**Hand-over after the visit: foldable camera quadcopter**

The customer is a brand that sells only online, to beginners who want to film holidays and gardens. They need a small foldable quadcopter drone with a camera, 100,000 a year. Their returns today come from transit damage, worn-out motors and broken rotor parts.

What they ask for:

- **Parcel:** folded by hand, with nothing taken off, it fits a space 155 mm wide, 150 mm long and 65 mm high. In its carton it survives drops from 1 m.
- **In the air:** at most 330 x 290 mm over the turning rotors, because many will fly it in a living room.
- **Mass:** 180 g at most, ready to fly.
- **Ratings already in their listing:** 3.7 V, 22 W mean draw in flight, 0.21 h (12.6 minutes) on a charge.
- **Battery:** the user changes it without tools. It charges from any 5 V USB-C phone charger within 4 hours.
- **Picture:** 720p, live on a phone. The view can be set anywhere from level to straight down.
- **Handling:** it hovers hands-off indoors, where there is no satellite signal. At dusk the pilot can still tell its front from its back at 30 m.
- **Life:** 200 flights on the first set of motors.
- **Repair:** their service desk replaces a blade or a whole arm with hand tools.

It will be flown indoors and in dry, calm weather, and it will be crashed. Nothing should work loose in the post, since a craft that arrives rattling comes straight back.

They sell at about 80 dollars, so the craft with one battery may cost 24 dollars ex works. Processes and suppliers are ours to choose.

The designer's answer:

## What 12.6 minutes and a small parcel demand

Flying at 22 W for 0.21 h takes 4.6 Wh. I allow 149 g, which is 1.46 N, or 0.37 N per rotor in hover. A beginner's craft also needs about twice its weight in thrust to catch a fall, so I design each arm for 0.9 N. Two hundred flights make 42 motor hours.

The parcel and the rotors pull against each other: large rotors save power, but they need long arms.

| Question | Chosen | Turned down, and why |
|---|---|---|
| Rotor size | 124 mm | 90 mm: hover power grows by 124/90, from about 19 to 26 W, and 0.21 h of that takes 5.5 Wh, a whole cell |
| Drive | brushless, direct | geared brushed motors: cheaper, but brushes and teeth must last 42 h |
| Folding | front arms back, rear arms forward beneath them | all arms back: the rear ones end 112 mm behind the middle, and the craft is 187 mm long |
| Arm levels | two | one: arms that reach 84 mm from hinges 56 mm apart collide |
| Arm catch | leaf moulded into the body | steel spring and ball: eight more pieces to buy and fit |
| Camera tilt | by hand, with friction | servo: a motor, gears and a driver more to pay for out of 24 dollars |

## Four rotors that stack when folded

The rotors stand 170 mm apart across and 135 mm along. Neighbouring discs clear each other by 10.7 mm, and the span is 294 x 259 mm.

Each arm turns 117.5° about a vertical post and ends parallel to the body. The front hinge floors lie at 33.8 mm over the ground, the rear ones at 9.3 mm. Folded, the rear rotors reach 26.7 mm high and the front arms' undersides start at 29.4 mm, so they pass with 2.7 mm to spare, less about 1 mm at each arm's end for hinge play. The blades are free on their screws and swing back along the arms.

The price of stacking is an order: the front legs pass the rear arms only when those are already folded.

## Thrust and torque

A 3,500 rpm/V motor gives 60/(2π·3,500) = 2.7 mN·m per ampere.

| | Rotor needs (estimate) | Motor gives |
|---|---|---|
| Hover, 0.39 N for a craft of 161 g | 4.3 mN·m | 5 mN·m continuous |
| Full throttle, 0.82 N | 9 mN·m | 11 mN·m at 4.2 A |

Four times 0.82 N is 2.1 times the weight of that 161 g craft. But its 9,400 rpm takes 2.7 V + 3.3 A x 0.3 Ω = 3.7 V, all the cell has: thrust on a sagging cell must be worked out, and the winding changed if it falls short. The shaft runs in two 2 x 5 x 2 mm ball bearings. Each blade turns on a hardened shoulder screw whose 4.6 mm shoulder seats on the bell. The blade's eye is 4.4 mm high, so tightening never clamps it.

## Hinges that click without a separate spring

A ring-shaped eye on the arm, 7.8 mm deep, turns on a 6 mm post with 0.1 mm of play. Thrust puts 0.9 N x 74 mm = 67 N·mm on it. The hollow post's section modulus at its foot is about 21 mm³, so it sees about 3 MPa, little for ABS.

The catch is a leaf 11 mm long to its tooth, tapering from 2.4 to about 1 mm. It is moulded 0.3 mm into the notch's flank, so it keeps pressing the open arm against a wall. I estimate at least 22 mN·m of hold without friction, twice the motor's peak reaction. This needs testing after heat and long storage.

The shells close the hinges. The top shell caps the front eyes and the frame caps the rear ones. Each cap's boss stands 0.8 mm deep in the post, so the post is held at both ends.

## One cell, and one board for all four motors

A single 3.7 V cell needs no balancing, which suits the price. A 26 x 68 x 9.6 mm pouch of 1,500 mAh holds 5.55 Wh, and a flight uses 83% of that. The pack slides in from the tail, and a moulded latch holds it. Its own charger takes 5 V from USB-C.

The main board carries the controller, the radio and all four motor drivers. At the limit they draw 4 x 4.2 = 16.8 A, through a 20 A blade connector. There is no fuse: current sensing and the cell's protection board do that job. Holding the top button cuts the supply whatever the firmware does.

Three 0.9 mm wires run inside each arm and leave it beside the hinge. Folding takes about 12 mm from a 15 mm loop.

## Seeing down, ahead and which way it faces

A video module in the belly has a downward camera for holding position. The front camera sits in a pod on two 6 mm trunnions. A 1 mm rubber ring in a 0.8 mm gap gives the friction, and moulded stops end the travel at 0° and 90°. Two blue lamps will shine through lenses in the nose; the model has their board, but not yet the lamps.

## Pieces and tooling

At 100,000 a year injection moulds pay for themselves. To keep them cheap, pieces draw straight from two halves, and only the frame needs a slide, for the recesses in its nose. Walls are about 1.1 mm, with draft. Windows under the hinge leaves let the mould form their lower edges.

| Pieces | Material | Process |
|---|---|---|
| Frame, shells, arms, covers, button, camera cradle, yoke and housing, battery case and lid | ABS | injection moulding |
| Pod bezel | ABS | injection moulding, silver paint |
| Nose lenses, tail panel | tinted PC | injection moulding |
| Eight blades, in two hands | PA6-GF30, for stiffness | injection moulding |
| Blade screws | steel 23MnB4 | cold heading, thread rolling, hardening |
| Three boards | FR4 | etched and reflowed |
| Cell guard; barometer foam | PC film; foam | die cutting |
| Motors and their 12 screws, cell, cameras, connectors, button switch, aerial, ring, 29 tapping screws | – | bought |

## Assembly and repair

1. Fit each arm with its motor, wires and cover.
2. Set the rear arms on the bottom shell and screw the frame over them.
3. Add the camera unit below, then the boards above.
4. Set the front arms on their posts, where the leaves hold them, and plug in the motors.
5. Close the top shell with six screws, then fit the blades and the pack.

A front arm comes out once the top shell is off. For a rear arm the bottom shell must also come off the frame: four more screws, and the plugs of the rear motors and the video module.

## Check against the brief

| Target | Verdict |
|---|---|
| Folded 155 x 150 x 65 mm | met: about 137 x 131 x 56 mm with the blades laid back; 75 mm wide without them |
| 1 m parcel drops, nothing loose | to be tested; the blades swing freely on their screws, so the carton must hold them still; the pack has 0.4 mm of height to rattle in, which a foam strip must fill |
| Crashes | not shown: the blow on blades, arms and hinge posts must be worked out, then tested |
| 330 x 290 mm flying | met: 294 x 259 mm |
| 180 g | met on the 149 g budget; the pieces may add up to about 161 g, so weigh the first craft |
| 3.7 V | met: one cell |
| 22 W, 0.21 h | to be tested; the cell covers it with 17% left |
| Battery changed without tools | met: a finger frees the latch |
| USB-C, 4 h | to be tested: 1,500 mAh at 0.5 A is 3 h, about 3.5 h with the tail of the charge; for C-to-C cables the socket also needs 5.1 kΩ from each CC pin to ground, not yet in the model |
| Live 720p | to be tested; both cameras are 720p |
| View from level to straight down | met: 0 to 90°, but set on the ground, not in flight; the customer must say if that will do |
| Hands-off hover indoors | to be tested |
| Front told from back at 30 m | to be tested, once the two lamps are on their board |
| 200 flights on one set of motors | to be tested |
| Blade or arm replaced with hand tools | met with a 1.5 mm hex key and a cross-head driver; the rear arms are slow |
| 24 dollars | not costed: price the parts list before ordering moulds; served by the single cell, one driver board, moulded catches, hand tilt and simple moulds |

Two more weak spots stay open. The camera pod hangs only 2.4 mm over the ground when level, and about 2.1 mm as it starts to tilt, with no skid, so a hard landing touches it: longer legs and feet must lift it, and the folded height has 9 mm left for that. The centre of mass lies about 5 mm ahead of the rotors' centre, so the front motors work a little harder, at about 4.6 of their 5 mN·m in hover: work out their heating, or move weight back.

design.py (build123d, millimetres) builds the pieces and their assembly, and ends with product, the parts list, where each made piece names the folder of its shop programs. Its other words: bodies: what moves as one, the first standing still; joins: how the copies of a body hold; joints: a tree, each at 0 in the pose drawn; after: joints that move first; holds_by: the pair that keeps a setting, or hand, or load; lifted: off the floor for this move; stops: copies that meet at the end of a range; followers: pushed along until they touch; cables: drawn only; order: each copy with the way it comes from, and how far; show: about six seconds of the product at work; comes_out: pulls right out; limbs: a latch, tab or flap that bends as part of its piece; yearly: how many are made in a year; spec: the ratings, loads, sizes and flows of such a product; drives: what moves each axis; tools: tool points with their payload; balances: it walks, flies, swims or balances. Part 1 of 3:

FILE: design.py
"""Speed 4 Pro: a folding camera quadcopter. x is the craft's right, y its nose, z up."""

import math
from functools import cache

from build123d import *


# Mouldings and their screws
WALL = 1.1
DRAFT = 1
PLAY = 0.15
FAR = 90  # beyond every piece
SCREW_D, SCREW_L, BELLY_SCREW_L = 1.4, 5, 6  # thread-forming; the longer one passes two walls
PILOT_D, PILOT_DEEP, CLEAR_D = 1.1, 4.5, 1.6
CORED_DEEP = 8.8  # the bosses under the shoulders are cored to the wall
BOSS_D, POST_D, HEAD_ROOM = 3.4, 5.2, 3.1
NEST, NEST_PLAY, LEAD_IN = 0.8, 0.1, 0.3  # a boss that stands in its post locates two mouldings

# Levels of the body
BELLY, LOW_SEAM, SEAM, NOSE_SEAM = 6, 17.3, 29.5, 41.8
BAY_FLOOR, BAY_ROOF, BAY_HALF = 12.7, 25.8, 14.5
BAY_WALL, GUIDE_HALF, MOUTH_LEAD = 1.2, 14.3, 0.5  # the rear motors' wires run behind the bay's walls
DECK = BAY_ROOF + WALL
CHEEK_Y, BELLY_Y, TAIL_Y, HAUNCH_Y = 13, -5, -44.3, -46.2

# Plans of the body: the right half from tail to nose, as (x, y, corner radius)
WAIST_PLAN = [(13.6, TAIL_Y, 0), (17.7, -33.5, 0), (19.8, CHEEK_Y, 0), (19.2, 38, 0), (16, 45, 0)]
NOSE_PLAN = [(18.5, CHEEK_Y, 0), (27.4, 21, 4), (27.4, 54, 28), (18.2, 69.2, 16), (0, 74.5, 40)]
HAUNCH_PLAN = [(15.8, HAUNCH_Y, 0), (25.8, -36.5, 0), (28, -22.5, 0), (17.6, -13.5, 0)]
CHIN_PLAN = [(18.5, CHEEK_Y + 1.5, 0), (26, 22, 4), (26, 33, 6), (18.5, 41, 0)]
WAIST_LEAN, NOSE_LEAN, BAND_LEAN, BELLY_LEAN, TAIL_LEAN, STERN_LEAN = 5, 2, 5, 11, 15, 8
SHOULDER_AT, SHOULDER_NORMAL = (19.4, -15, 29.2), (0.41, -0.1, 1)
BAND_WALL, CHIN = 1.7, 28.6
EAVES_BLEND, SHOULDER_BLEND = 0.8, 0.6
STRAKE_Z, STRAKE = 26, [(-13, 0.9), (-3, 0.8), (11.5, 0.45)]  # the ridge along each flank: y, how far it stands out
GRILLE_Z, GRILLE_DEEP, GRILLES = (35.6, 39), 0.7, [(-1.9, 1.9), (2.9, 14), (-14, -2.9), (17, 23.5), (-23.5, -17)]

# The roof along y: its height on the centre line, its crown, how fast the cheek falls,
# the x of its five creases, and the depths of its two flutes
ROOF = [
    # y   height crown  fall  valley crest crest valley ridge flute flute
    (-47, 43.4, 0.0038, 1.00, 4.5, 7.0, 11.0, 14.0, 19.3, 0.0, 0.0),
    (-32, 44.9, 0.0038, 1.00, 4.5, 7.0, 11.5, 14.5, 19.3, 0.0, 0.0),
    (-7, 47.4, 0.0034, 1.00, 5.0, 7.0, 14.0, 16.0, 19.3, 0.0, 0.0),
    (13, 49.4, 0.0032, 0.60, 5.7, 6.7, 16.8, 17.6, 19.0, 0.0, 0.0),
    (22, 50.3, 0.0032, 0.72, 5.8, 6.7, 17.6, 18.4, 19.3, 0.0, 0.0),
    (30, 51.0, 0.0032, 0.90, 5.7, 6.6, 16.6, 18.2, 20.0, 0.1, 0.4),
    (40, 51.5, 0.0030, 1.05, 5.4, 6.4, 14.2, 17.2, 20.5, 0.4, 1.0),
    (50, 51.1, 0.0026, 1.05, 5.0, 6.0, 11.3, 15.4, 20.3, 0.7, 1.4),
    (58, 49.8, 0.0028, 0.76, 4.4, 5.4, 8.5, 13.0, 17.8, 0.8, 1.5),
    (65, 47.6, 0.0045, 0.54, 3.7, 4.6, 6.2, 10.6, 14.2, 0.8, 1.3),
    (70, 45.2, 0.0070, 0.38, 3.0, 3.8, 4.8, 8.5, 11.4, 0.6, 0.9),
    (75, 41.6, 0.0080, 0.35, 2.3, 3.0, 3.8, 6.5, 9.0, 0.3, 0.3),
]
ROOF_STATIONS = [-47, -38, -29, -20, -12, -4, 3, 10, 16, 22, 28, 34, 40, 45, 50, 54, 58, 62, 65, 68, 70.5, 73, 75]
RELIEF = 0.5
RELIEF_PLAN = [(9.5, -35.8, 0.6), (9.3, -32.4, 0.6), (2.6, -32.4, 2), (0.7, -7, 0.6)]
LENS_PLAN = [(11.8, 68.8, 0.5), (16, 58.5, 14), (20.4, 51.3, 1), (24.8, 50.8, 1.2), (21, 62.3, 14)]
LENS_FLANGE, LENS_BULGE = 1, [(49, 0.2), (53, 0.5), (57, 0.75), (61, 0.75), (64.5, 0.6), (67.5, 0.4), (70, 0.2)]
PANEL_HALF, PANEL_LOW, PANEL_HIGH, PANEL_LIP = 12.5, -3.4, 16.4, 4.2  # along the leaning tail, from the seam
TAIL_NOTCH = (5, 9)  # half width and height, behind the tail panel
BUTTON_Y, BUTTON_D, BUTTON_TOP, BUTTON_SEAT, BUTTON_STROKE = 13, 8.4, 50.3, 47.2, 0.25
BUTTON_PLAY = 0.4  # over its flange, so that no sum of tolerances holds the switch down
SWITCH_H, PLUNGER_D, PLUNGER_GRIP = 17, 3, 0.04  # the button is a cap, pressed on the switch's plunger and captive under the top shell

# Screws of the body
NOSE_SCREWS, NOSE_POST, TAIL_SCREWS, TAIL_POST = [(-11, 50), (11, 50)], 44.8, [(-6, -38), (6, -38)], 38.4
BELLY_SCREWS, CRADLE_SCREWS, CRADLE_SEAT = [(-12, 37), (12, 37)], [(-11.5, 0), (11.5, 0)], 8.5
BOARD_SCREWS, LAMP_SCREWS = [(0, -30.6), (-10.3, 28.6), (10.3, 28.6)], [(-6, 0), (6, 0)]
CRADLE_TABS = [(8, 17.4), (31, 17.2)]  # y and x of the tabs that stand inside the frame's rim
FOOT_AT, FOOT_D, FOOT_TIP = (11.8, -38.5), 3.8, 2.4

# Arm hinges: the front right one; the others are its mirror images
PIVOT_X, PIVOT_Y, SWEEP, FOLD = 22, 28, 27.5, 117.5
PIVOTS = [(PIVOT_X, PIVOT_Y), (-PIVOT_X, PIVOT_Y)]
TOP_SCREWS = [(x, y, tip) for places, tip in ((PIVOTS, NOSE_SEAM - NEST), (NOSE_SCREWS, NOSE_POST), (TAIL_SCREWS, TAIL_POST)) for x, y in places]
FRONT_FLOOR, REAR_FLOOR, HINGE_H, END_PLAY = 33.8, 9.3, 8, 0.1
HINGE_D, HINGE_PLAY, HINGE_FOOT = 6, 0.1, 0.4  # the greased post and the blend at its foot
EYE_R, EYE_H, EYE_PLATE, HUB_D, CAP_REACH = 5.6, 7.8, 2, 8.2, 4.5
# The detent is a tapered leaf with a tooth. It is drawn as moulded, 0.3 into the notch's flank: fitted, it presses the arm on its stop.
# At 12 to 15 N/mm it holds 40 mN m on the stop (22 without friction, twice the motor's peak) and lets go at 130 to 155, lifted 0.75 and at 20 MPa
LEAF_ROOT, LEAF_END, LEAF_LIFT, LEAF_FILLET = 17, 29.8, 0.8, 1
LEAF_PLAN = [(14.75, LEAF_ROOT), (17.15, LEAF_ROOT), (16.85, 22.5), (16.2, 26.8), (16.15, LEAF_END), (15.1, LEAF_END)]
LEAF_BRACES = {"front": (13.6, CHEEK_Y), "rear": (BAY_HALF, 10.5)}  # the inner corner of the block that the leaf grows from
LEAF_CORE = (16.3, 14.9)  # a pin cores the front block
DETENT_R, DETENT_TIP, DETENT_TOP, DETENT_PRELOAD = 4.85, 0.3, 5.6, 0.3
HOLD_FLANK, EASE_FLANK = 58, 38  # they keep the arm open, and folded
LEAF_WINDOW = (14.7, 17.18, LEAF_ROOT, LEAF_END + 0.4)  # in the floor: the mould forms the leaf's lower edge through it
POCKET_X, STOP_T = 19.6, 1.3
FOLD_STOP = [(7.4, -4.3), (8.9, -4.3), (8.9, 1.24), (7.4, 0.54)]  # along and across the folded arm

# Arms, each from its pivot along X
ARM_L, ARM_OFFSET, ARM_W, CUP_R, RECESS_R = 74, 5.9, 8.6, 9.4, 8.3
ARM_NECK, ARM_FAR, ARM_STEP, ARM_PEAK = 8, ARM_OFFSET + ARM_W / 2, (17, 23), 61
ARM_SCREWS, COVER_BOSS = (15, 56.5), 2.4
ARM_NAMED_Z = 7  # the drafted plan has its named sizes at this height
ARMS = {  # the floor is a level of the body, the rest are heights over the underside of the eye
    "front": dict(floor=FRONT_FLOOR, top=(8.4, 9.2), under=(-3.3, -4.5), seat=5.3),
    "rear": dict(floor=REAR_FLOOR, top=(8.4, 9.0), under=(-3.9, -6.2), seat=0.8),
}
CUP_DEEP = 2.6
SPIGOT_BORE, DRIVER_D = 14.5, 2.2
ROOT_RIB = [(3, 1.7), (9, 5.5), (13.8, 5.5), (13.8, 6.5), (8.7, 6.5), (2.4, 2.5)]  # from the hub to the first boss
PLUG_WAY, SEAT_STEP = (4.6, 4.9), 0.8  # a motor's plug passes through its seat, and a step centres and clocks its base
LEG_TOP, LEG_TIP, LEG_X = (3.2, 4.3), (2.1, 3.1), ARM_L  # half axes along and across the arm

# Motor 1503
BELL_D, BELL_LOW, MOTOR_H, SHAFT_D = 18, 3, 10.2, 2
STATOR_D, STATOR_Z, STACK, TEETH, POLES = 15, 4.2, 3, 9, 12
MOTOR_PCD, MOTOR_SCREW, BASE_H, TUBE_D, LOBE_W = 11, 1.6, 2.2, 6, 3.4
BEARING_D, BEARING_W, BEARING_Z = 5, 2, (1.2, 5.6)

# Blades: X from the pivot, leading and trailing edge, pitch, thickness
BLADE_PIVOT, BLADE_EYE, BLADE_EYE_H, BLADE_MID = 5.25, 5.6, 4.4, 3.2
BLADE_EDGE, BLADE_BEVEL, BLADE_WALL = 0.3, 1.1, 0.9  # the trailing edge is bevelled from the least wall that fills
AEROFOIL = [(0.012, 0.36), (0.05, 0.66), (0.14, 0.9), (0.32, 1), (0.55, 0.94)]  # share of the chord from the nose, share of the thickness
BLADE = [
    (0, 2.2, 2.2, 0, 2.0), (4, 2.8, 2.7, 12, 1.8), (9, 5.3, 5.0, 21, 1.5), (15, 6.8, 6.8, 22, 1.3), (23, 7.0, 8.0, 19, 1.2),
    (31, 6.3, 8.2, 16, 1.15), (40, 5.0, 7.5, 13.5, 1.1), (49, 3.4, 5.6, 11.5, 1.05), (57, 2.0, 2.7, 10, 1.0),
]
BLADE_CAMBER, BLADE_TIP, BLADE_SWING = 0.05, (56.8, 53.6), (-135, 134)  # a blade swings until it meets the other
PIN_HEAD, PIN_HEAD_H, PIN_KEY, PIN_KEY_DEEP = 5, 1.5, 1.5, 1.3
PIN_D, PIN_L, PIN_THREAD, PIN_PITCH, PIN_THREAD_L = 3, 4.6, 1.6, 0.35, 2

# Camera unit
TILT_Y, TILT_Z, TILT = 65.5, 19.4, 90
DRUM_IN, DRUM_R, DRUM_SCREW, YOKE_Y = 12.7, 8.6, (15.3, 6.1), 45.2
DRUM = [(16.8, DRUM_R), (19.8, 5.4), (19.9, 4.4), (20.9, 4.2)]
STRUT_W, STRUT_LOW, STRUT_HIGH = 4.4, 12.5, 24.5
TRUNNION_D, TRUNNION_BORE, TRUNNION_END, RING_SEAT, RING_X = 6, 3.6, 16.9, 7.6, 14.6  # the ring is squeezed by a fifth
RIM_D, RIM_END, LUG = 6.9, 16.1, (2.4, 3.2)  # the rim keeps the ring on its trunnion
POD_PLAN = [(10.6, -17, 1.5), (12.2, -3, 6), (10.9, 9.9, 1.8)]
POD_FACE, POD_BACK = [(-17, 3.4), (-3, 7.7), (9.9, 6.2)], [(-17, -4), (-9, -9), (4.5, -9), (9.9, -5.4)]
BEZEL_T, POD_LENS, POD_EYE, POD_SCREWS = 1.7, -8.5, (1, 3.6), [(-8.8, -6.5), (8.8, -6.5)]
BEZEL_WINDOWS = [
    [(-7.6, -2, 0.6), (9.6, -2, 0.6), (8.6, 7.6, 0.6), (-6.8, 7.6, 0.6)],
    [(-8.4, -14.9, 0.6), (8.4, -14.9, 0.6), (9.7, -3.8, 0.6), (-9.7, -3.8, 0.6)],
]
POD_SILL = (-6.9, 9, -1.7, 0.4, 1.4)  # the slope under the dummy lens: from and to across, from and to up, height
CAMERA_W, CAMERA_BARREL, CAMERA_SEAT = 8, 5.4, 2.6
VIDEO_W, VIDEO_L, VIDEO_Y, VIDEO_Z, FLOW_Y = 18, 29, 18.5, 8.6, 9

# Battery pack, its inside
PACK_HALF, PACK_LOW, PACK_TOP, PACK_FRONT, PACK_WALL = 14.25, 12.9, 25.6, 32.4, 1
PACK_LEAD = (1, 1.7)  # its nose is tapered at 30 degrees: how deep, how long
TAB_HALF, LATCH_HALF, CATCH_Y, CATCH_TOP = 8, 7.5, -32.5, 10.5
HOOK = 0.95  # deeper than the pack's play of 0.4 and two tolerances
GRIP_RIBS, GRIP_H = (-40.9, -38.9, -36.9), 1  # across the latch's pad, for the finger that draws the pack
CELL, CELL_Y, GUARD_T = (26, 68, 9.6), -9.4, 0.25  # 17 cm3 hold 5.55 Wh at 327 Wh/l; the lid leaves it 9% to swell
CHARGER, CHARGER_Y = (26.2, 10.6, 0.8), 26.4  # it stands in a slot ahead of the cell
USB_W, USB_H, USB_L, USB_MOUTH = 8.94, 3.26, 6.8, 14.15  # USB Type-C receptacle
BLADE_X, CONTACT, CONTACT_LEAD = 3, (0.6, 5.4, 3), 0.6
CONTACT_Z = PACK_LOW + PACK_WALL + CHARGER[1] / 2
SOCKET_HALF, SOCKET_NOSE, SOCKET_H = 5.5, 4.7, 5.2
CELL_LEADS = [(BLADE_X, -3.6), (-BLADE_X, -3.6), (-6.6, -3.9)]  # plus, minus and thermistor, on the charging board
CHARGE_LAMP = (-9.7, -3.8)

# Boards
BOARD, BOARD_Y, BOARD_Z = (26, 71, 1), 2.5, 31
LAMP_BOARD, LAMP_Y, LAMP_Z, LAMP_X = (41, 8, 1), 58, 38, 18
MOTOR_PLUGS, PLUG_PITCH = {"front": (8, 3.2), "rear": (8, -21.8)}, 2
PLUG_W, PLUG_H, PLUG_END, PLUG_TRAVEL = 9, 2, 4.9, 7.5
POWER_PLUG, POWER_PLUG_Y, POCKET_PLAY = (11, 4), 35.6, 0.08
VIDEO_PLUG, LAMP_PLUG, BAROMETER, AERIAL = (9, 34.6), (-9, 34.6), (0, 20.5), (11, -5.5)
LAMP_SOCKET_Y = -0.6
BOARD_CORNER, FOAM, FOAM_CORNER, WIRE_D = 1.5, (6, 6, 4), 1, 0.9


def tan(degrees):
    return math.tan(math.radians(degrees))


def both_sides(half):
    """The whole outline of a plan that is given by its right half."""
    return half + [(-x, y, r) for x, y, r in reversed(half) if x]


def outline(corners, inset=0, z=0):
    """A closed wire through corners (x, y, radius) that run anticlockwise, moved in by inset."""
    turns = []
    for k, (x, y, *radius) in enumerate(corners):
        here = Vector(x, y, z)
        into = (here - Vector(*corners[k - 1][:2], z)).normalized()
        out = (Vector(*corners[(k + 1) % len(corners)][:2], z) - here).normalized()
        bend = math.atan2(into.cross(out).Z, into.dot(out))
        inward = Vector(-into.Y - out.Y, into.X + out.X).normalized()
        here += inward * (inset / math.cos(bend / 2))
        if radius and radius[0]:
            r = max(radius[0] - math.copysign(1, bend) * inset, 0.2)
            leg, sag = r * math.tan(abs(bend) / 2), math.copysign(r / math.cos(bend / 2) - r, bend)
            turns.append([here - into * leg, here + inward * sag, here + out * leg])
        else:
            turns.append([here])
    edges = []
    for turn, following in zip(turns, turns[1:] + turns[:1]):
        if len(turn) == 3:
            edges.append(Edge.make_three_point_arc(*turn))
        edges.append(Edge.make_line(turn[-1], following[0]))
    return Wire(edges)


def prism(corners, z0, z1, draft=DRAFT, inset=0):
    """An outline at z0, drawn to z1 and narrowing on the way by draft."""
    return Solid.make_loft([outline(corners, inset, z0), outline(corners, inset + abs(z1 - z0) * tan(draft), z1)], ruled=True)


def slab(x0, x1, y0, y1, z0, z1, draft=DRAFT, r=0):
    """A rectangular prism."""
    (x0, x1), (y0, y1) = sorted((x0, x1)), sorted((y0, y1))
    return prism([(x0, y0, r), (x1, y0, r), (x1, y1, r), (x0, y1, r)], z0, z1, draft)


def peg(x, y, z0, z1, d, draft=0):
    """A round pin of diameter d at z0 that narrows toward z1 by draft."""
    plane, length = Plane((x, y, z0), x_dir=(1, 0, 0), z_dir=(0, 0, z1 - z0)), abs(z1 - z0)
    return Solid.make_cone(d / 2, d / 2 - length * tan(draft), length, plane) if draft else Solid.make_cylinder(d / 2, length, plane)


def across_x(profile, x0=-FAR, x1=FAR):
    """A side view of (y, z) points, drawn along x."""
    return Solid.extrude(Face(Wire.make_polygon([(x0, y, z) for y, z in profile])), (x1 - x0, 0, 0))


def across_y(profile):
    """A side view of (x, z) points, drawn along y."""
    return Solid.extrude(Face(Wire.make_polygon([(x, -FAR, z) for x, z in profile])), (0, 2 * FAR, 0))


def pair(shape):
    return [shape, shape.mirror(Plane.YZ)]


def boss(x, y, tip, root):
    return peg(x, y, tip, root, BOSS_D, -0.8)


def pilot(x, y, tip, root, deep=PILOT_DEEP):
    """The hole in a boss, with its lead-in."""
    way = math.copysign(1, root - tip)
    return peg(x, y, tip, tip + way * deep, PILOT_D) + peg(x, y, tip, tip + way * 0.3, PILOT_D + 0.4, 35)


def post(x, y, tip, root):
    return peg(x, y, tip, root, POST_D, -0.6)


def screw_well(x, y, tip, outside):
    """The counterbore and clearance hole through a post."""
    way = math.copysign(1, outside - tip)
    return peg(x, y, tip + way * WALL, outside, HEAD_ROOM, -0.6) + peg(x, y, tip - way * 0.1, tip + way * 1.5, CLEAR_D)


def nest(x, y, tip, mouth):
    """The room in a post for the tip of a boss, with its lead-in."""
    way, d = math.copysign(1, mouth - tip), BOSS_D + NEST_PLAY
    return peg(x, y, tip, mouth, d) + peg(x, y, mouth - way * LEAD_IN, mouth, d, -35)


# ---------------------------------------------------------------- the skin of the body


def roof_row(y):
    """The row of ROOF at y, on curves that pass through the given rows without overshoot."""
    rates = [[(v - u) / (b[0] - a[0]) for u, v in zip(a, b)] for a, b in zip(ROOF, ROOF[1:])]
    slopes = [rates[0], *([2 * p * q / (p + q) if p * q > 0 else 0 for p, q in zip(a, b)] for a, b in zip(rates, rates[1:])), rates[-1]]
    k = max(0, min(sum(row[0] <= y for row in ROOF) - 1, len(ROOF) - 2))
    step = ROOF[k + 1][0] - ROOF[k][0]
    t = (y - ROOF[k][0]) / step
    weights = ((1 + 2 * t) * (1 - t) ** 2, t * t * (3 - 2 * t), t * (1 - t) ** 2 * step, t * t * (t - 1) * step)
    return [sum(w * v for w, v in zip(weights, four)) for four in zip(ROOF[k], ROOF[k + 1], slopes[k], slopes[k + 1])]


def roof_height(x, y, depth=0):
    """The roof without its flutes, or the face that lies depth under it."""
    if depth:
        rise = math.hypot(1, (roof_height(x + 1, y) - roof_height(x - 1, y)) / 2, (roof_height(x, y + 1) - roof_height(x, y - 1)) / 2)
        return roof_height(x, y) - depth * rise
    row = roof_row(y)
    cheek = max(abs(x) - row[8], 0)
    return row[1] - row[2] * x * x - row[3] * (0.5 * cheek + 0.075 * cheek**2)


@cache
def roof(depth):
    """All that lies under the fluted roof, lowered by depth."""
    sections = []
    for y in ROOF_STATIONS:
        row = roof_row(y)
        creases = list(zip([0, *row[4:9], row[8] + 10], [0, row[9], 0, 0, row[10], 0, 0]))
        creases = [(-x, sink) for x, sink in creases[:0:-1]] + creases
        at = lambda x, sink: Vector(x, y, roof_height(x, y, depth) - sink)
        edges = [Edge.make_spline([at(*a), at((a[0] + b[0]) / 2, (a[1] + b[1]) / 2), at(*b)], parameters=[0, 0.5, 1]) for a, b in zip(creases, creases[1:])]
        foot = [at(*creases[-1]), Vector(32, y, 20), Vector(-32, y, 20), at(*creases[0])]
        sections.append(Wire(edges + [Edge.make_line(a, b) for a, b in zip(foot, foot[1:])]))
    return Solid.make_loft(sections)


def behind(y, z, lean):
    """All that lies behind a plane through (y, z) which leans forward going up."""
    return across_x([(y - (z + 5) * tan(lean), -5), (y + (60 - z) * tan(lean), 60), (-FAR, 60), (-FAR, -5)])


def under_nose():
    """All that lies below the stepped seam of the top shell."""
    return across_x([(-FAR, -FAR), (FAR, -FAR), (FAR, NOSE_SEAM), (CHEEK_Y, NOSE_SEAM), (CHEEK_Y - 0.6, SEAM), (-FAR, SEAM)])


@cache
def canopy(depth):
    """The top shell as a solid, or the room that lies depth inside it."""
    waist = both_sides([WAIST_PLAN[0], WAIST_PLAN[1], WAIST_PLAN[2], (19, 20, 0)])
    with BuildPart() as solid:
        add(prism(waist, SEAM, 54, WAIST_LEAN, depth))
        add(behind(TAIL_Y + depth * 1.04, SEAM, TAIL_LEAN), mode=Mode.SUBTRACT)
        add(roof(depth), mode=Mode.INTERSECT)
        if not depth:  # the eaves along the waist
            fillet(solid.edges().filter_by(lambda edge: edge.length > 40 and edge.center().Z > NOSE_SEAM).group_by(lambda edge: abs(edge.center().X), tol_digits=1)[-1], EAVES_BLEND)
        add(prism(both_sides(NOSE_PLAN), NOSE_SEAM, 54, NOSE_LEAN, depth) & roof(depth))
    return solid.part


def hull(z0, inset=0):
    """The waist below the seam, down to z0."""
    return prism(both_sides(WAIST_PLAN), FRONT_FLOOR, z0, WAIST_LEAN, inset - (FRONT_FLOOR - SEAM) * tan(WAIST_LEAN))


HULL_INSET = (SEAM - LOW_SEAM) * tan(WAIST_LEAN)
HAUNCH_INSET = (SEAM - LOW_SEAM) * tan(DRAFT)


def belly(z0, inset=0):
    """The waist below the lower seam, down to z0."""
    return prism(both_sides(WAIST_PLAN), LOW_SEAM, z0, BELLY_LEAN, HULL_INSET + inset)


def over_shoulders(depth=0):
    """All that lies over the two sloping facets, lowered by depth."""
    facet = Plane(SHOULDER_AT, x_dir=(1, 0, -SHOULDER_NORMAL[0]), z_dir=SHOULDER_NORMAL).offset(-depth)
    return pair(facet * slab(-25, 25, -45, 12, 0, 25, 0) & slab(8, FAR, -FAR, 0, 0, 60, 0))


def stern(depth=0):
    return behind(HAUNCH_Y + depth, PACK_TOP, -STERN_LEAN)


# ---------------------------------------------------------------- arm hinges


def at_pivot(turn=0):
    return Pos(PIVOT_X, PIVOT_Y) * Rot(0, 0, SWEEP - turn)


def tooth(deep, aside=0):
    """The detent's tooth about the pivot, pointing from -X toward it: its corners, anticlockwise."""
    low, high = aside - DETENT_TIP / 2, aside + DETENT_TIP / 2
    return [(-DETENT_R - deep, low - deep / tan(HOLD_FLANK)), (-DETENT_R, low), (-DETENT_R, high), (-DETENT_R - deep, high + deep / tan(EASE_FLANK))]


def leaf_window(floor):
    """It ends in a radius under the leaf's root."""
    x0, x1, y0, y1 = LEAF_WINDOW
    side = [(y0, floor - 2), (y1, floor - 2), (y1, floor + LEAF_LIFT), (y0, floor + LEAF_LIFT, LEAF_FILLET)]
    return Plane.YZ * prism(side, x0, x1, 0)


def open_stop():
    """The wall that the open arm's neck lies on; it runs on into the side wall of the body."""
    line = lambda off: [(NECK_EDGE * Pos(-5, off)).position, Vector(ARM_NECK - off * tan(NECK_ANGLE / 2), ARM_FAR + off), Vector(ARM_NECK + 2, ARM_FAR + off)]
    foot = ARM_NAMED_Z * tan(DRAFT)
    return [(p.X, p.Y) for p in line(foot) + line(foot + STOP_T)[::-1]]


def hinge_post(floor):
    r, foot = HINGE_D / 2, HINGE_D / 2 + HINGE_H * tan(0.6)
    with BuildPart() as pin:
        with BuildSketch(Plane.XZ):
            Polygon((0, -0.3), (foot + HINGE_FOOT, -0.3), (foot + HINGE_FOOT, 0), (foot, HINGE_FOOT), (r, HINGE_H - LEAD_IN), (r - 0.2, HINGE_H), (0, HINGE_H), align=None)
        revolve(axis=Axis.Z)
        add(nest(0, 0, HINGE_H - NEST, HINGE_H), mode=Mode.SUBTRACT)
    return Pos(PIVOT_X, PIVOT_Y, floor) * pin.part


def hinge_seat(kind):
    """What stands on the floor of the front right hinge: post, the detent's leaf with its brace, and two stops."""
    floor, (brace_x, brace_y) = ARMS[kind]["floor"], LEAF_BRACES[kind]
    top, bite = floor + HINGE_H, tooth(1.15)
    braced = [(brace_x, LEAF_ROOT), (brace_x, brace_y), (POCKET_X, brace_y), (POCKET_X, LEAF_ROOT), *LEAF_PLAN[1:], LEAF_PLAN[0]]
    rise = [(0, 0, LEAF_LIFT), (0, (DETENT_TOP - 0.6 - LEAF_LIFT) * tan(0.55), DETENT_TOP - 0.6), (-0.6, 0.05, DETENT_TOP)]  # its top is a lead-in
    with BuildPart() as seat:
        add([hinge_post(floor), prism(braced, floor - 0.3, top - 0.4, 0.55)])
        with Locations((PIVOT_X, PIVOT_Y, floor)):
            add(Solid.make_loft([outline([(x + back, y) for x, y in bite], inset, z) for back, inset, z in rise], ruled=True))
        with Locations(at_pivot(FOLD)):
            add(prism(FOLD_STOP, floor - 0.3, floor + 2, 0))
        with Locations(at_pivot()):
            add(prism(open_stop(), floor - 0.3, top, 0.55))
    return seat.part


def hinge_mouth(floor):
    """The opening in the side wall through which the front right arm swings."""
    edge = [(at_pivot() * Pos(x, y)).position for x, y in ((22, ARM_FAR + 0.5), (ARM_NECK - 0.1, ARM_FAR + 0.5), (-1, 6.9))]
    return prism([(19.3, CHEEK_Y + 0.2), (36, CHEEK_Y + 0.2), *((p.X, p.Y) for p in edge), (15.2, 30), (15.2, 19)], floor, floor + HINGE_H + 0.5, -DRAFT)


def hinge_cap(z0, z1):
    """The boss over the front right hinge, with three ribs that keep the eye on its post."""
    with BuildPart() as cap:
        add(boss(PIVOT_X, PIVOT_Y, z0, z1))
        with Locations((PIVOT_X, PIVOT_Y)):
            add([slab(-WALL / 2, WALL / 2, -CAP_REACH, CAP_REACH, z0, z1, -0.55), slab(0, CAP_REACH + 0.6, -WALL / 2, WALL / 2, z0, z1, -0.55)])
    return cap.part


def hinge_spigot(z):
    """The end of that boss, which stands in the post and holds its top."""
    return peg(PIVOT_X, PIVOT_Y, z - NEST, z, BOSS_D)


def rear(shape):
    return shape.mirror(Plane.XZ)


# ---------------------------------------------------------------- shells


def lens_window(inset=0):
    return prism(LENS_PLAN, NOSE_SEAM - 4, 54, 0, inset)


def tail_notch():
    return slab(-TAIL_NOTCH[0], TAIL_NOTCH[0], TAIL_Y - 2, TAIL_Y + 3.9, SEAM - 1, SEAM + TAIL_NOTCH[1])


@cache
def make_top_shell():
    guide = BUTTON_SEAT + BUTTON_PLAY
    button_room = [peg(0, BUTTON_Y, BUTTON_SEAT - 1, 54, BUTTON_D + 0.4), peg(0, BUTTON_Y, guide + 0.5, guide, BUTTON_D + 0.4, -40)]
    with BuildPart() as inside:
        add(pair(hinge_cap(NOSE_SEAM, 50)))
        add([boss(x, y, NOSE_POST, 52) for x, y in NOSE_SCREWS] + [boss(x, y, TAIL_POST, 46) for x, y in TAIL_SCREWS])
        add(peg(0, BUTTON_Y, guide, 52, BUTTON_D + 2.8, -DRAFT))  # guide of the button
    with BuildPart() as shell:
        add(canopy(0))
        add(canopy(WALL) - inside.part, mode=Mode.SUBTRACT)
        add(under_nose(), mode=Mode.SUBTRACT)
        add(pair(hinge_spigot(NOSE_SEAM)))
        add(prism(both_sides(RELIEF_PLAN), 42, 50, 0) & roof(-RELIEF) - roof(WALL / 2))
        add(pair(lens_window()) + button_room, mode=Mode.SUBTRACT)
        add(tail_notch(), mode=Mode.SUBTRACT)
        add([pilot(x, y, tip, FAR) for x, y, tip in TOP_SCREWS], mode=Mode.SUBTRACT)
    return shell.part


def frame_well(wall):
    """The room over the deck and in the nose, for a wall of that thickness."""
    band, floor = wall * BAND_WALL / WALL, FRONT_FLOOR - WALL + wall
    with BuildPart() as well:
        add(hull(BAY_ROOF + wall, wall) & slab(-FAR, FAR, -FAR, CHEEK_Y - wall + 0.3, 0, 40, 0))
        add(slab(-BAY_HALF - 0.1 + wall, BAY_HALF + 0.1 - wall, 0, 44.6 - wall, BAY_ROOF + wall, FRONT_FLOOR + 1, -0.55) & hull(BAY_ROOF, wall))
        add(prism(both_sides(NOSE_PLAN), NOSE_SEAM + 1, floor, BAND_LEAN, band - tan(BAND_LEAN)))
        add(slab(-PIVOT_X, PIVOT_X, 0, 20, floor, NOSE_SEAM + 1, 0))
    return well.part


def grille_cutters(reach=FAR):
    """The five recesses in the nose band, drawn forward."""
    floor = prism(both_sides(NOSE_PLAN), NOSE_SEAM, FRONT_FLOOR, BAND_LEAN, GRILLE_DEEP)
    ahead = Plane((0, 52, 0), x_dir=(-1, 0, 0), z_dir=(0, 1, 0))
    return [ahead * slab(x0, x1, GRILLE_Z[0] + 0.2, GRILLE_Z[1] - 0.2, 0, reach - 52, -0.6, 0.5) - floor for x0, x1 in GRILLES]


def strake():
    """The ridge along the right flank, under the seam."""
    (x0, y0, _), (x1, y1, _) = WAIST_PLAN[1:3]
    flank = lambda y, z: x0 + (x1 - x0) * (y - y0) / (y1 - y0) - (SEAM - z) * tan(WAIST_LEAN)
    ridge = lambda y, out: [(flank(y, SEAM) - 0.1, y, SEAM), (flank(y, 24) - 0.6, y, 24), (flank(y, 20) - 0.1, y, 20), (flank(y, STRAKE_Z) + out, y, STRAKE_Z)]
    return Solid.make_loft([Wire.make_polygon(ridge(y, out)) for y, out in STRAKE], ruled=True)


def plug_pocket():
    """It hangs from the deck and takes the push and the pull of the pack's contacts, level with the blades."""
    x, y = (size / 2 + POCKET_PLAY + 1 for size in POWER_PLUG)
    return [slab(-x, x, POWER_PLUG_Y - y, POWER_PLUG_Y + y, LOW_SEAM, BAY_ROOF + 0.3, -0.55), slab(-0.5, 0.5, POWER_PLUG_Y + y - 0.5, 43.4, LOW_SEAM, BAY_ROOF + 0.3, -0.55)]


def plug_way():
    """The battery plug and its blades come down through the deck into their pocket."""
    x, y = (size / 2 + POCKET_PLAY for size in POWER_PLUG)
    blades = POWER_PLUG_Y - y - CONTACT[1] - 0.3
    return prism(both_sides([(BLADE_X + 0.8, blades, 0), (BLADE_X + 0.8, POWER_PLUG_Y - y, 0), (x, POWER_PLUG_Y - y, 0), (x, POWER_PLUG_Y + y, 0)]), LOW_SEAM, DECK + 0.5, -0.55)


def lead_window():
    """The right rear motor's plug passes aslant from the room under the shoulder onto the deck."""
    x, y, half = BAY_HALF + BAY_WALL, MOTOR_PLUGS["rear"][1], PLUG_W / 2 + 0.7
    side = across_y([(x, 24), (18.6, 24), (18.6, SEAM - WALL), (x - 0.9, SEAM - WALL), (x - 0.9, DECK), (x, DECK - 0.9)])
    return (side & slab(0, FAR, y - half, y + half, 0, 40, 0)) - (over_shoulders(WALL)[0] & slab(16.2, FAR, -FAR, 0, 0, 40, 0))


def deck_openings():
    """Ways for the battery plug, the video plug and the rear motors' plugs."""
    return [plug_way(), slab(5.5, 13.2, 39.5, 42.6, 24, 28, 0, 0.5), *pair(lead_window())]


def bay_wall():
    """The upper half of the wall between the pack and the right rear hinge."""
    x = BAY_HALF + BAY_WALL
    plan = [(BAY_HALF, -44.6), (x, -44.6), (x, -15), (17.2, -15), (17.2, -13.8), (BAY_HALF, -13.8)]
    return prism(plan, SEAM, LOW_SEAM, 0.55, (BAY_ROOF - SEAM) * tan(0.55)) - over_shoulders(WALL / 2) - hull(BAY_ROOF + WALL / 2, WALL / 2)


def mouth_lead():
    """The bevel round the bay's mouth, drawn along the leaning stern."""
    stern_plane = Plane((0, HAUNCH_Y, PACK_TOP), x_dir=(1, 0, 0), z_dir=(0, -1, -tan(STERN_LEAN)))
    low = (BAY_FLOOR - PACK_TOP) / math.cos(math.radians(STERN_LEAN)) - 0.1
    return stern_plane * slab(-BAY_HALF, BAY_HALF, low, 3, -1.7 * MOUTH_LEAD, 0.2, -30)


@cache
def make_frame():
    haunch, chin = both_sides(HAUNCH_PLAN), both_sides(CHIN_PLAN)
    nose_under = FRONT_FLOOR - WALL
    with BuildPart() as shoulders:
        add(prism(haunch, SEAM, LOW_SEAM))
        add([*(room - prism(both_sides(WAIST_PLAN), SEAM, BAY_ROOF, -WAIST_LEAN) for room in over_shoulders()), stern()], mode=Mode.SUBTRACT)
        facets = shoulders.faces().filter_by(lambda face: 0.8 < face.normal_at().Z < 0.99)
        fillet(facets.edges().filter_by(lambda edge: abs(edge.center().X) > 20), SHOULDER_BLEND)
    with BuildPart() as bay:  # the room under the deck and the shoulders
        add(prism(haunch, LOW_SEAM, SEAM, 0.6, HAUNCH_INSET + WALL))
        add([*over_shoulders(WALL), hull(BAY_ROOF), slab(-16, 16, -FAR, TAIL_Y + 1, BAY_ROOF, 40, 0)], mode=Mode.SUBTRACT)
        add(slab(-FAR, FAR, -FAR, HAUNCH_Y + 2.3, 0, 40, 0), mode=Mode.SUBTRACT)
        add(prism(both_sides(WAIST_PLAN), LOW_SEAM, BAY_ROOF, 0.6, HULL_INSET + 1))
        add(slab(-BAY_HALF, BAY_HALF, -50, -30, BAY_ROOF, LOW_SEAM, -0.6))
        add(pair(prism([(BAY_HALF + 0.1, CHEEK_Y + 1), (17.4, CHEEK_Y + 1), (17.3, LEAF_WINDOW[3]), (16.9, 37.5), (BAY_HALF + 0.1, 42.2)], BAY_ROOF - 1, nose_under, 0.6)))
    with BuildPart() as frame:
        add([hull(LOW_SEAM), shoulders.part, prism(both_sides(NOSE_PLAN), NOSE_SEAM, nose_under, BAND_LEAN)])
        add(prism(chin, nose_under, CHIN, 8) - prism(chin, CHIN, nose_under, DRAFT, 1.5))
        add(pair(strake()))
        add(under_nose(), mode=Mode.INTERSECT)
        add([bay.part, frame_well(WALL)], mode=Mode.SUBTRACT)
        add(slab(-PANEL_HALF - PLAY, PANEL_HALF + PLAY, -50, TAIL_Y + 0.33, BAY_ROOF - 1, 40, -0.6) - hull(BAY_ROOF), mode=Mode.SUBTRACT)
        add(pair(bay_wall()) + plug_pocket())
        add(pair(hinge_mouth(FRONT_FLOOR)) + grille_cutters() + deck_openings(), mode=Mode.SUBTRACT)
        add(mouth_lead() & slab(-FAR, FAR, -FAR, HAUNCH_Y + 2.1, 0, BAY_ROOF, 0), mode=Mode.SUBTRACT)
        add(pair(hinge_seat("front") & under_nose()))
        add(pair(leaf_window(FRONT_FLOOR)) + pair(peg(*LEAF_CORE, NOSE_SEAM, FRONT_FLOOR + 0.5, 1.5, 0.55)), mode=Mode.SUBTRACT)
        add(pair(rear(hinge_cap(LOW_SEAM, SEAM)) & prism(haunch, SEAM, LOW_SEAM, DRAFT, WALL / 2) - over_shoulders(WALL / 2)) + pair(rear(hinge_spigot(LOW_SEAM))))
        # posts for the top shell, bosses for the boards and the belly, tabs that locate the top shell
        add([post(x, y, NOSE_POST, nose_under) for x, y in NOSE_SCREWS] + [post(x, y, TAIL_POST, BAY_ROOF) for x, y in TAIL_SCREWS])
        add([boss(x, y, BOARD_Z, BAY_ROOF) for x, y in BOARD_SCREWS] + [boss(x, y + LAMP_Y, LAMP_Z, nose_under) for x, y in LAMP_SCREWS])
        add([boss(x, y, BAY_FLOOR, DECK) for x, y in BELLY_SCREWS])
        for y, x in ((-14, 17.25), (6, 18.15)):
            add(pair(slab(x - 1.4, x + 0.6, y - 0.5, y + 0.5, BAY_ROOF, SEAM, 0) + slab(x - 1.4, x, y - 0.5, y + 0.5, SEAM, SEAM + 1.5, 8)))
        add(pair(slab(BOARD[0] / 2 - 0.9, BOARD[0] / 2 + 1, BUTTON_Y - 2.6, BUTTON_Y - 1.5, BOARD_Z, BAY_ROOF + 0.5, -0.6)))  # ledges that take the button's push
        add([screw_well(x, y, tip, nose_under if y > 0 else BAY_ROOF) for x, y, tip in TOP_SCREWS], mode=Mode.SUBTRACT)
        add([pilot(x, y, BOARD_Z, 0) for x, y in BOARD_SCREWS] + [pilot(x, y + LAMP_Y, LAMP_Z, 0) for x, y in LAMP_SCREWS], mode=Mode.SUBTRACT)
        add([pilot(x, y, BAY_FLOOR, FAR) for x, y in BELLY_SCREWS] + pair(pilot(PIVOT_X, -PIVOT_Y, LOW_SEAM - NEST, FAR, CORED_DEEP)), mode=Mode.SUBTRACT)
    return frame.part


def tail_tub(wall):
    """The rear part of the bottom shell as a solid, or the room inside a wall of that thickness."""
    low = REAR_FLOOR - WALL + wall
    with BuildPart() as tub:
        add([prism(both_sides(HAUNCH_PLAN), LOW_SEAM, low, 2, HAUNCH_INSET + wall), belly(low, wall)])
        add([stern(wall), behind(BELLY_Y - wall, BAY_FLOOR, DRAFT).mirror(Plane.XZ.offset(wall - BELLY_Y)).mirror(Plane.XY.offset(BAY_FLOOR))], mode=Mode.SUBTRACT)
    return tub.part


def bay_mouth():
    return slab(-BAY_HALF, BAY_HALF, -50, 0, BAY_FLOOR, LOW_SEAM + 1, -DRAFT)


def tab_slot(low):
    return slab(-TAB_HALF - 0.35, TAB_HALF + 0.35, -50, CATCH_Y, BAY_FLOOR + 1, low, 0.6)


def rear_mouths():
    return pair(rear(hinge_mouth(REAR_FLOOR)) & slab(0, FAR, -FAR, -17, 0, 30, -DRAFT))


@cache
def make_bottom_shell():
    floor_under, under = BAY_FLOOR - WALL, REAR_FLOOR - WALL
    with BuildPart() as shell:
        add(tail_tub(0))
        add(tail_tub(WALL), mode=Mode.SUBTRACT)
        add([bay_mouth(), mouth_lead()], mode=Mode.SUBTRACT)
        add(prism(both_sides([(15.7, BELLY_Y - 0.5, 0), (15.7, 34, 0), (13.4, 40.2, 0)]), floor_under, BAY_FLOOR, 0))  # floor of the bay
        add(slab(-8.5, 8.5, 33.5, 43, floor_under - 1, BAY_FLOOR + 1, 0, 1), mode=Mode.SUBTRACT)  # way for the video and camera leads
        add(tab_slot(under - 1), mode=Mode.SUBTRACT)
        add(slab(-TAB_HALF, TAB_HALF, CATCH_Y, CATCH_Y + WALL, under, CATCH_TOP, 0))  # catch of the battery's latch
        add(rear_mouths(), mode=Mode.SUBTRACT)
        add(pair(rear(hinge_seat("rear")) & tail_tub(WALL / 4)))
        add(pair(rear(leaf_window(REAR_FLOOR))), mode=Mode.SUBTRACT)
        # rails, walls, guides and stops of the battery
        add(pair(slab(10, 11, -42.9, BELLY_Y - 0.5, BAY_FLOOR, under + 0.5, -0.6)))
        add(pair(slab(BAY_HALF, BAY_HALF + BAY_WALL, -46, -LEAF_WINDOW[3] - 0.4, under + 0.5, LOW_SEAM, 0.55) - stern(PACK_WALL)))
        add(pair(prism([(BAY_HALF + 0.2, 2), (BAY_HALF + WALL, 2), (BAY_HALF + WALL, 29), (GUIDE_HALF, 29), (GUIDE_HALF, 10)], floor_under + 0.5, LOW_SEAM - 1, 0.6)))
        add(pair(slab(8, 13, PACK_FRONT - 0.08, PACK_FRONT + WALL, floor_under + 0.5, BAY_FLOOR + 2.5, 0)))
        add(pair(Solid.make_cone(FOOT_TIP / 2, FOOT_D / 2, under, Plane(FOOT_AT))))
        add([boss(x, y, CRADLE_SEAT, floor_under + 0.5) for x, y in CRADLE_SCREWS])
        add([pilot(x, y, CRADLE_SEAT, FAR, 6) for x, y in CRADLE_SCREWS] + [peg(x, y, 10, 15, CLEAR_D) for x, y in BELLY_SCREWS], mode=Mode.SUBTRACT)
        add(pair(screw_well(PIVOT_X, -PIVOT_Y, LOW_SEAM - NEST, under)), mode=Mode.SUBTRACT)
    return shell.part


TAIL_PLANE = Plane((0, TAIL_Y, SEAM), x_dir=(1, 0, 0), z_dir=(0, -1, tan(TAIL_LEAN)))


def make_tail_panel():
    plate = both_sides([(PANEL_HALF, PANEL_LOW, 0.5), (PANEL_HALF, PANEL_HIGH - 1.9, 1.5), (8, PANEL_HIGH - 0.4, 12), (0, PANEL_HIGH, 60)])
    under_lip = both_sides([(PANEL_HALF + 1, PANEL_LOW - 1, 0), (PANEL_HALF + 1, PANEL_HIGH - 4.2, 0), (8, PANEL_HIGH - 1.9, 12), (0, PANEL_HIGH - 1.5, 60)])
    with BuildPart() as panel:
        add(prism(plate, 0, PANEL_LIP, 2))
        add(prism(under_lip, WALL, PANEL_LIP + 1, -2), mode=Mode.SUBTRACT)
        with BuildSketch(Plane.XZ.offset(-30)):
            with Locations((0, PANEL_LIP - 32)):
                Circle(32)
        extrude(amount=60, mode=Mode.INTERSECT)
        add(pair(slab(TAIL_NOTCH[0] - 1.4, TAIL_NOTCH[0] - 0.3, 1, TAIL_NOTCH[1] - 1, 0, -1.2, 3)))  # ribs that locate it in the notch
    return panel.part


def lens_crown():
    """All that lies under the lens's smooth face, which bridges the roof's ridge."""
    sections = []
    for y, proud in LENS_BULGE:
        ridge = roof_row(y)[8]
        top = [Vector(ridge + d, y, roof_height(ridge + d, y, -proud)) for d in (-4.5, -2, 2, 5, 8)]
        foot = [top[-1], Vector(top[-1].X, y, 30), Vector(top[0].X, y, 30), top[0]]
        sections.append(Wire([Edge.make_spline(top), *(Edge.make_line(a, b) for a, b in zip(foot, foot[1:]))]))
    return Solid.make_loft(sections)


@cache
def make_right_lens():
    with BuildPart() as lens:
        add(lens_crown() & lens_window(0.08))
        add(roof(WALL + 0.05) & lens_window(-LENS_FLANGE) & prism(both_sides(NOSE_PLAN), NOSE_SEAM + 0.2, 54, 0, BAND_WALL))
        add(roof(2 * WALL + 0.05), mode=Mode.SUBTRACT)
        split(bisect_by=Plane.XY.offset(NOSE_SEAM + 0.2))
    return lens.part


def make_left_lens():
    with BuildPart() as lens:
        add(mirror(make_right_lens(), Plane.YZ, mode=Mode.PRIVATE))
    return lens.part


def make_power_button():
    r, top, bore = BUTTON_D / 2, BUTTON_TOP - BUTTON_SEAT, (PLUNGER_D - PLUNGER_GRIP) / 2
    seat = BOARD_Z + BOARD[2] + SWITCH_H - BUTTON_SEAT
    with BuildPart() as button:
        with BuildSketch(Plane.XZ):
            Polygon((0, seat), (bore, seat), (bore, LEAD_IN - 1), (bore + 0.2, -1), (bore + 0.85, -1), (bore + 0.88, seat), (r - 0.93, seat), (r - 0.9, -1),
                    (r + 1, -1), (r + 1, 0), (r, 0), (r - 0.06, top - 0.4), (r - 0.5, top), (2.6, top), (2.5, top - 0.25), (2, top - 0.25), (1.9, top), (0, top), align=None)
        revolve(axis=Axis.Z)
    return button.part


# ---------------------------------------------------------------- arms

NECK_ANGLE = math.degrees(math.atan2(ARM_FAR, ARM_NECK) - math.asin(EYE_R / math.hypot(ARM_FAR, ARM_NECK)))
NECK_EDGE = Pos(ARM_NECK, ARM_FAR) * Rot(0, 0, NECK_ANGLE)


def arm_outline(inset, z):
    """The plan of an arm: eye, neck, beam, and the flare into the motor cup."""
    near, far = ARM_OFFSET - ARM_W / 2 + inset, ARM_FAR - inset
    eye, cup, flare, throat = EYE_R - inset, CUP_R - inset, 16 + inset, 5.5 + inset
    on = lambda centre, r, degrees: Vector(*centre, z) + Vector(r, 0).rotate(Axis.Z, degrees)
    flare_angle = math.degrees(math.acos((ARM_W / 2 - inset + flare) / (cup + flare)))
    flare_x = ARM_L - (cup + flare) * math.sin(math.radians(flare_angle))
    throat_angle = math.degrees(math.acos((throat - near) / (eye + throat)))
    throat_x = (eye + throat) * math.sin(math.radians(throat_angle))
    arcs = [  # centre, radius, from, to
        ((0, 0), eye, 90 + NECK_ANGLE, 270 + throat_angle),
        ((throat_x, near - throat), throat, 90 + throat_angle, 90),
        ((flare_x, near - flare), flare, 90, 90 - flare_angle),
        ((ARM_L, ARM_OFFSET), cup, -90 - flare_angle, 90 + flare_angle),
        ((flare_x, far + flare), flare, flare_angle - 90, -90),
    ]
    edges = [Edge.make_three_point_arc(on(c, r, a), on(c, r, (a + b) / 2), on(c, r, b)) for c, r, a, b in arcs]
    corner = Vector(ARM_NECK + inset * tan(NECK_ANGLE / 2), far, z)
    return Wire([*edges[:2], Edge.make_line(edges[1] @ 1, edges[2] @ 0), *edges[2:], Edge.make_line(edges[4] @ 1, corner), Edge.make_line(corner, edges[0] @ 0)])


def arm_prism(inset):
    """The plan drawn up with its draft."""
    return Solid.make_loft([arm_outline(inset + (z - ARM_NAMED_Z) * tan(DRAFT), z) for z in (-8, 12)], ruled=True)


def arm_back(kind, depth):
    """All that lies under the arm's back, lowered by depth: flat over the neck, rounded along the beam, ramped into the cup."""
    (low, high), rim = ARMS[kind]["top"], ARMS[kind]["seat"] + CUP_DEEP
    half, r = ARM_W / 2 + 0.05 - depth * 0.8, 1.7 - depth * 0.8
    stations = [(-8, -8, 14, EYE_H), (6, 2, 14, EYE_H), (14, 10, half, EYE_H), (20, 12.3, half, EYE_H), (26, 18, half, low),
                (57, 57, half, high - 0.1), (ARM_PEAK - depth / 2, ARM_PEAK - depth / 2, half + 0.8, high),
                (64.5 - depth / 2, 64.5 - depth / 2, 12, rim), (86, 86, 14, rim)]
    sections = []
    for x_near, x_far, width, top in stations:
        along = Vector(x_far - x_near, 2 * width)
        plane = Plane(((x_near + x_far) / 2, ARM_OFFSET, 0), x_dir=along, z_dir=(along.Y, -along.X, 0))
        w = along.length / 2
        sections.append(plane * outline([(-w - 0.4, -9), (w + 0.4, -9), (w, top - depth, r), (-w, top - depth, r)]))
    return Solid.make_loft(sections, ruled=True)


def arm_under(kind, x):
    step, end = ARMS[kind]["under"]
    if x < ARM_STEP[0]:
        return 0
    return step + (end - step) * min((x - ARM_STEP[1]) / (ARM_L - CUP_R - ARM_STEP[1]), 1)


def below_arm(kind, rise=0):
    """All that lies below the arm's stepped underside, raised by rise."""
    step, end = ARMS[kind]["under"]
    line = [(-40, 0), (ARM_STEP[0] + rise * 0.3, 0), (ARM_STEP[1] + rise * 0.3, step), (ARM_L - CUP_R, end), (130, end)]
    return across_y([(x, z + rise) for x, z in line] + [(130, -FAR), (-40, -FAR)])


def eye_hub():
    """The eye is a ring as deep as the arm; it is thinner where the wires pass."""
    return peg(0, 0, -1, EYE_H, HUB_D, -0.6) + prism([(0, 0), (-9, 5.8), (-9, -9), (9, -9), (9, 2.4)], -1, EYE_H, -DRAFT)


def eye_mouth():
    """The wires leave the arm here."""
    side = [(0, 0), (2.2, 4), (0.6, 9), (-9, 9), (-9, 5.6)]
    return prism(side, EYE_H - EYE_PLATE, -1, -DRAFT) - eye_hub()

def eye_notches():
    """Open and folded. Each is set off toward its stop, so that the tooth stays on one flank."""
    notches = ((-SWEEP, DETENT_PRELOAD / tan(HOLD_FLANK)), (FOLD - SWEEP, -DETENT_PRELOAD / tan(EASE_FLANK)))
    top = EYE_H - EYE_PLATE
    return [Rot(0, 0, turn) * prism(tooth(1.3, aside), top, -1, -0.55, (top + END_PLAY - LEAF_LIFT) * tan(0.55)) for turn, aside in notches]


def eye_bore():
    d = HINGE_D + HINGE_PLAY
    return peg(0, 0, EYE_H, -1, d, -0.6) + peg(0, 0, HINGE_FOOT + 0.1, -1, d + 0.1, -45)


def motor_foot(play=0):
    """The plan of a motor's base, with three lobes."""
    with BuildSketch() as foot:
        Circle(TUBE_D / 2 + 0.6 + play)
        with PolarLocations(MOTOR_PCD / 4, 3):
            SlotCenterToCenter(MOTOR_PCD / 2, LOBE_W + 2 * play)
    return foot.sketch


def seat_step():
    """It stands on the motor's seat, round the lobes of the base."""
    lobes = motor_foot(0.1)
    with BuildPart() as step:
        add(peg(0, 0, -0.3, SEAT_STEP, 2 * RECESS_R + 0.4) & prism([(0, 0), (-7, -9.3), (10, -9.3), (10, 9.3), (-7, 9.3)], -1, 2, 0))
        extrude(lobes, amount=SEAT_STEP, mode=Mode.SUBTRACT)
    return step.part


def arm_room(kind, wall):
    """The channel inside an arm, for a wall of that thickness."""
    with BuildPart() as room:
        add(arm_prism(wall))
        add(arm_back(kind, wall), mode=Mode.INTERSECT)
        add(peg(ARM_L, ARM_OFFSET, ARMS[kind]["seat"] - wall, 13, 2 * (RECESS_R + wall + 0.3), -DRAFT), mode=Mode.SUBTRACT)
        add(peg(0, 0, EYE_H - EYE_PLATE * wall / WALL, 13, 2 * EYE_R + 1), mode=Mode.SUBTRACT)
    return room.part


def arm_pinhole(kind, x):
    """The hole in the arm's back over a screw."""
    return peg(x, ARM_OFFSET, arm_under(kind, x) + COVER_BOSS + PILOT_DEEP, 11, PILOT_D + 0.1, -0.6)


def handed(shape, hand):
    return shape if hand > 0 else shape.mirror(Plane.XZ)


@cache
def arm(kind):
    seat = ARMS[kind]["seat"]
    with BuildPart() as part:
        add(arm_prism(0))
        add(arm_back(kind, 0), mode=Mode.INTERSECT)
        add([below_arm(kind), arm_room(kind, WALL) - eye_hub(), eye_mouth()], mode=Mode.SUBTRACT)
        add(peg(ARM_L, ARM_OFFSET, seat, 13, 2 * RECESS_R, -DRAFT), mode=Mode.SUBTRACT)
        add(Pos(ARM_L, ARM_OFFSET, seat) * seat_step())
        add(prism(ROOT_RIB, 0, EYE_H - 0.6, -0.55) - across_y([(5, -1), (5, 0), (6.5, WALL + 0.1), (10.5, WALL + 0.1), (12.2, COVER_BOSS + 0.1), (20, COVER_BOSS + 0.1), (20, -1)]))
        for x, top in zip(ARM_SCREWS, (EYE_H, ARMS[kind]["top"][1] - 0.1)):
            tip = arm_under(kind, x) + COVER_BOSS
            add(boss(x, ARM_OFFSET, tip, top - 0.6))
            add([pilot(x, ARM_OFFSET, tip, top), arm_pinhole(kind, x)], mode=Mode.SUBTRACT)
        add([eye_bore(), *eye_notches()], mode=Mode.SUBTRACT)
        with Locations((ARM_L, ARM_OFFSET, seat)):
            Cylinder(2, 4, mode=Mode.SUBTRACT)  # clears the shaft's end
            with PolarLocations(MOTOR_PCD / 2, 3):
                Cylinder(MOTOR_SCREW / 2 + 0.1, 4, mode=Mode.SUBTRACT)
        with Locations((ARM_L, ARM_OFFSET, seat)):
            add(slab(-9, -PLUG_WAY[0], -PLUG_WAY[1], PLUG_WAY[1], -2, 1, 0, 0.4) & peg(0, 0, -2, 1, 2 * RECESS_R - 0.1), mode=Mode.SUBTRACT)
    return part.part


def leg(inset, z0, z1):
    """The tapered oval of a front leg between two heights."""
    top, tip = ARMS["front"]["under"][1], -FRONT_FLOOR - END_PLAY
    size = lambda z, k: LEG_TIP[k] + (LEG_TOP[k] - LEG_TIP[k]) * (z - tip) / (top - tip) - inset
    return Solid.make_loft([Wire([Edge.make_ellipse(size(z, 1), size(z, 0), Plane((LEG_X, ARM_OFFSET, z), x_dir=(0, 1, 0), z_dir=(0, 0, 1)))]) for z in (z0, z1)], ruled=True)


def cup_spigot(kind):
    """A cover's rim stands in the motor cup and under the motor's seat: it takes a landing and a knock on the leg."""
    end, top = ARMS[kind]["under"][1], ARMS[kind]["seat"] - WALL
    with BuildPart() as spigot:
        add(arm_prism(WALL + 0.1))
        add(slab(ARM_L - 5, ARM_L + 15, -10, 20, end + 0.5, top, 0.6), mode=Mode.INTERSECT)
        add(peg(ARM_L, ARM_OFFSET, top, end, SPIGOT_BORE, 0.6), mode=Mode.SUBTRACT)
    return spigot.part


@cache
def arm_cover(kind):
    end, tip = ARMS[kind]["under"][1], -FRONT_FLOOR - END_PLAY
    with BuildPart() as cover:
        add(arm_prism(WALL + 0.1))
        add(below_arm(kind, WALL), mode=Mode.INTERSECT)
        add(slab(-9, 6.8, -9, 12, -1, 3, 0), mode=Mode.SUBTRACT)  # it ends short of the eye
        add(cup_spigot(kind))
        if kind == "front":
            with Locations((ARM_L, ARM_OFFSET)):
                for angle, reach in ((60, SPIGOT_BORE / 2 + 0.3), (-60, SPIGOT_BORE / 2 + 0.3), (180, ARM_L - ARM_SCREWS[1] - 2)):  # ribs from the leg
                    add(Rot(0, 0, angle) * slab(1, reach, -0.55, 0.55, end + 0.7, end + 3.4, 0.6))
        for x in ARM_SCREWS:
            under = arm_under(kind, x)
            add(peg(x, ARM_OFFSET, under + COVER_BOSS, under - 0.3, POST_D - 0.2, -DRAFT))
            add(screw_well(x, ARM_OFFSET, under + COVER_BOSS, under - 1), mode=Mode.SUBTRACT)
        add(below_arm(kind), mode=Mode.SUBTRACT)
        with Locations((ARM_L, ARM_OFFSET, end)), PolarLocations(MOTOR_PCD / 2, 3):  # a driver reaches the motor's screws
            Cylinder(DRIVER_D / 2, 3 * WALL, mode=Mode.SUBTRACT)
        if kind == "front":
            add(leg(0, tip, end + 0.5))
            add(leg(WALL, tip + 3, end + 4), mode=Mode.SUBTRACT)
    return cover.part


def make_front_right_arm():
    return arm("front")


def make_front_left_arm():
    return handed(arm("front"), -1)


def make_rear_left_arm():
    return arm("rear")


def make_rear_right_arm():
    return handed(arm("rear"), -1)


def make_front_right_cover():
    return arm_cover("front")


def make_front_left_cover():
    return handed(arm_cover("front"), -1)


def make_rear_left_cover():
    return arm_cover("rear")


def make_rear_right_cover():
    return handed(arm_cover("rear"), -1)


# ---------------------------------------------------------------- blades


def blade_mean(row, share):
    """The point of the blade's mean line at that share of the chord from the leading edge."""
    x, lead, trail, pitch, _ = row
    y, lift = lead - share * (lead + trail), 4 * share * (1 - share) * BLADE_CAMBER * (lead + trail) * (x > 0)
    return Vector(x, y, BLADE_MID + y * tan(pitch) + lift)


def blade_section(row):
    """An aerofoil: round at the nose, thickest at a third of the chord, thin at the trailing edge."""
    _, lead, trail, pitch, thick = row
    heel = (1 - BLADE_BEVEL / (lead + trail), max(BLADE_WALL / math.cos(math.radians(pitch)), 0.65 * thick))
    stations = [(0, 0), *((share, part * thick) for share, part in AEROFOIL), heel]
    steps, edges, ends = [math.sqrt(share) for share, _ in stations], [], []
    for way in (1, -1):
        *side, end = (blade_mean(row, share) + Vector(0, 0, way * t / 2) for share, t in (*stations, (1, BLADE_EDGE)))
        tangents = [Vector(0, 0, way * 1.7 * thick), (blade_mean(row, 1) - blade_mean(row, heel[0])) / (1 - steps[-1])]
        edges += [Edge.make_spline(side, tangents, parameters=steps, scale=False), Edge.make_line(side[-1], end)]
        ends.append(end)
    return Wire([*edges[:2], Edge.make_line(*ends), *edges[:1:-1]])


@cache
def make_blade_ccw():
    r = BLADE_EYE / 2
    with BuildPart() as blade:
        add(Solid.make_loft([blade_section(row) for row in BLADE]))
        add(prism([(-5, -12), (BLADE_TIP[1] - 4.5, -12), (BLADE_TIP[0] + 0.3, 1.4, 1.5), (BLADE_TIP[0] - 4, 12), (-5, 12)], -3, 9, 0), mode=Mode.INTERSECT)
        with BuildSketch(Plane.XZ):
            Polygon((0, 0), (r - 0.06, 0), (r, BLADE_MID), (r - 0.03, BLADE_EYE_H), (0, BLADE_EYE_H), align=None)
        revolve(axis=Axis.Z)
        add([peg(0, 0, BLADE_MID, z, PIN_D + 0.2, -0.6) for z in (-1, 6)], mode=Mode.SUBTRACT)
    return blade.part


def make_blade_cw():
    return handed(make_blade_ccw(), -1)
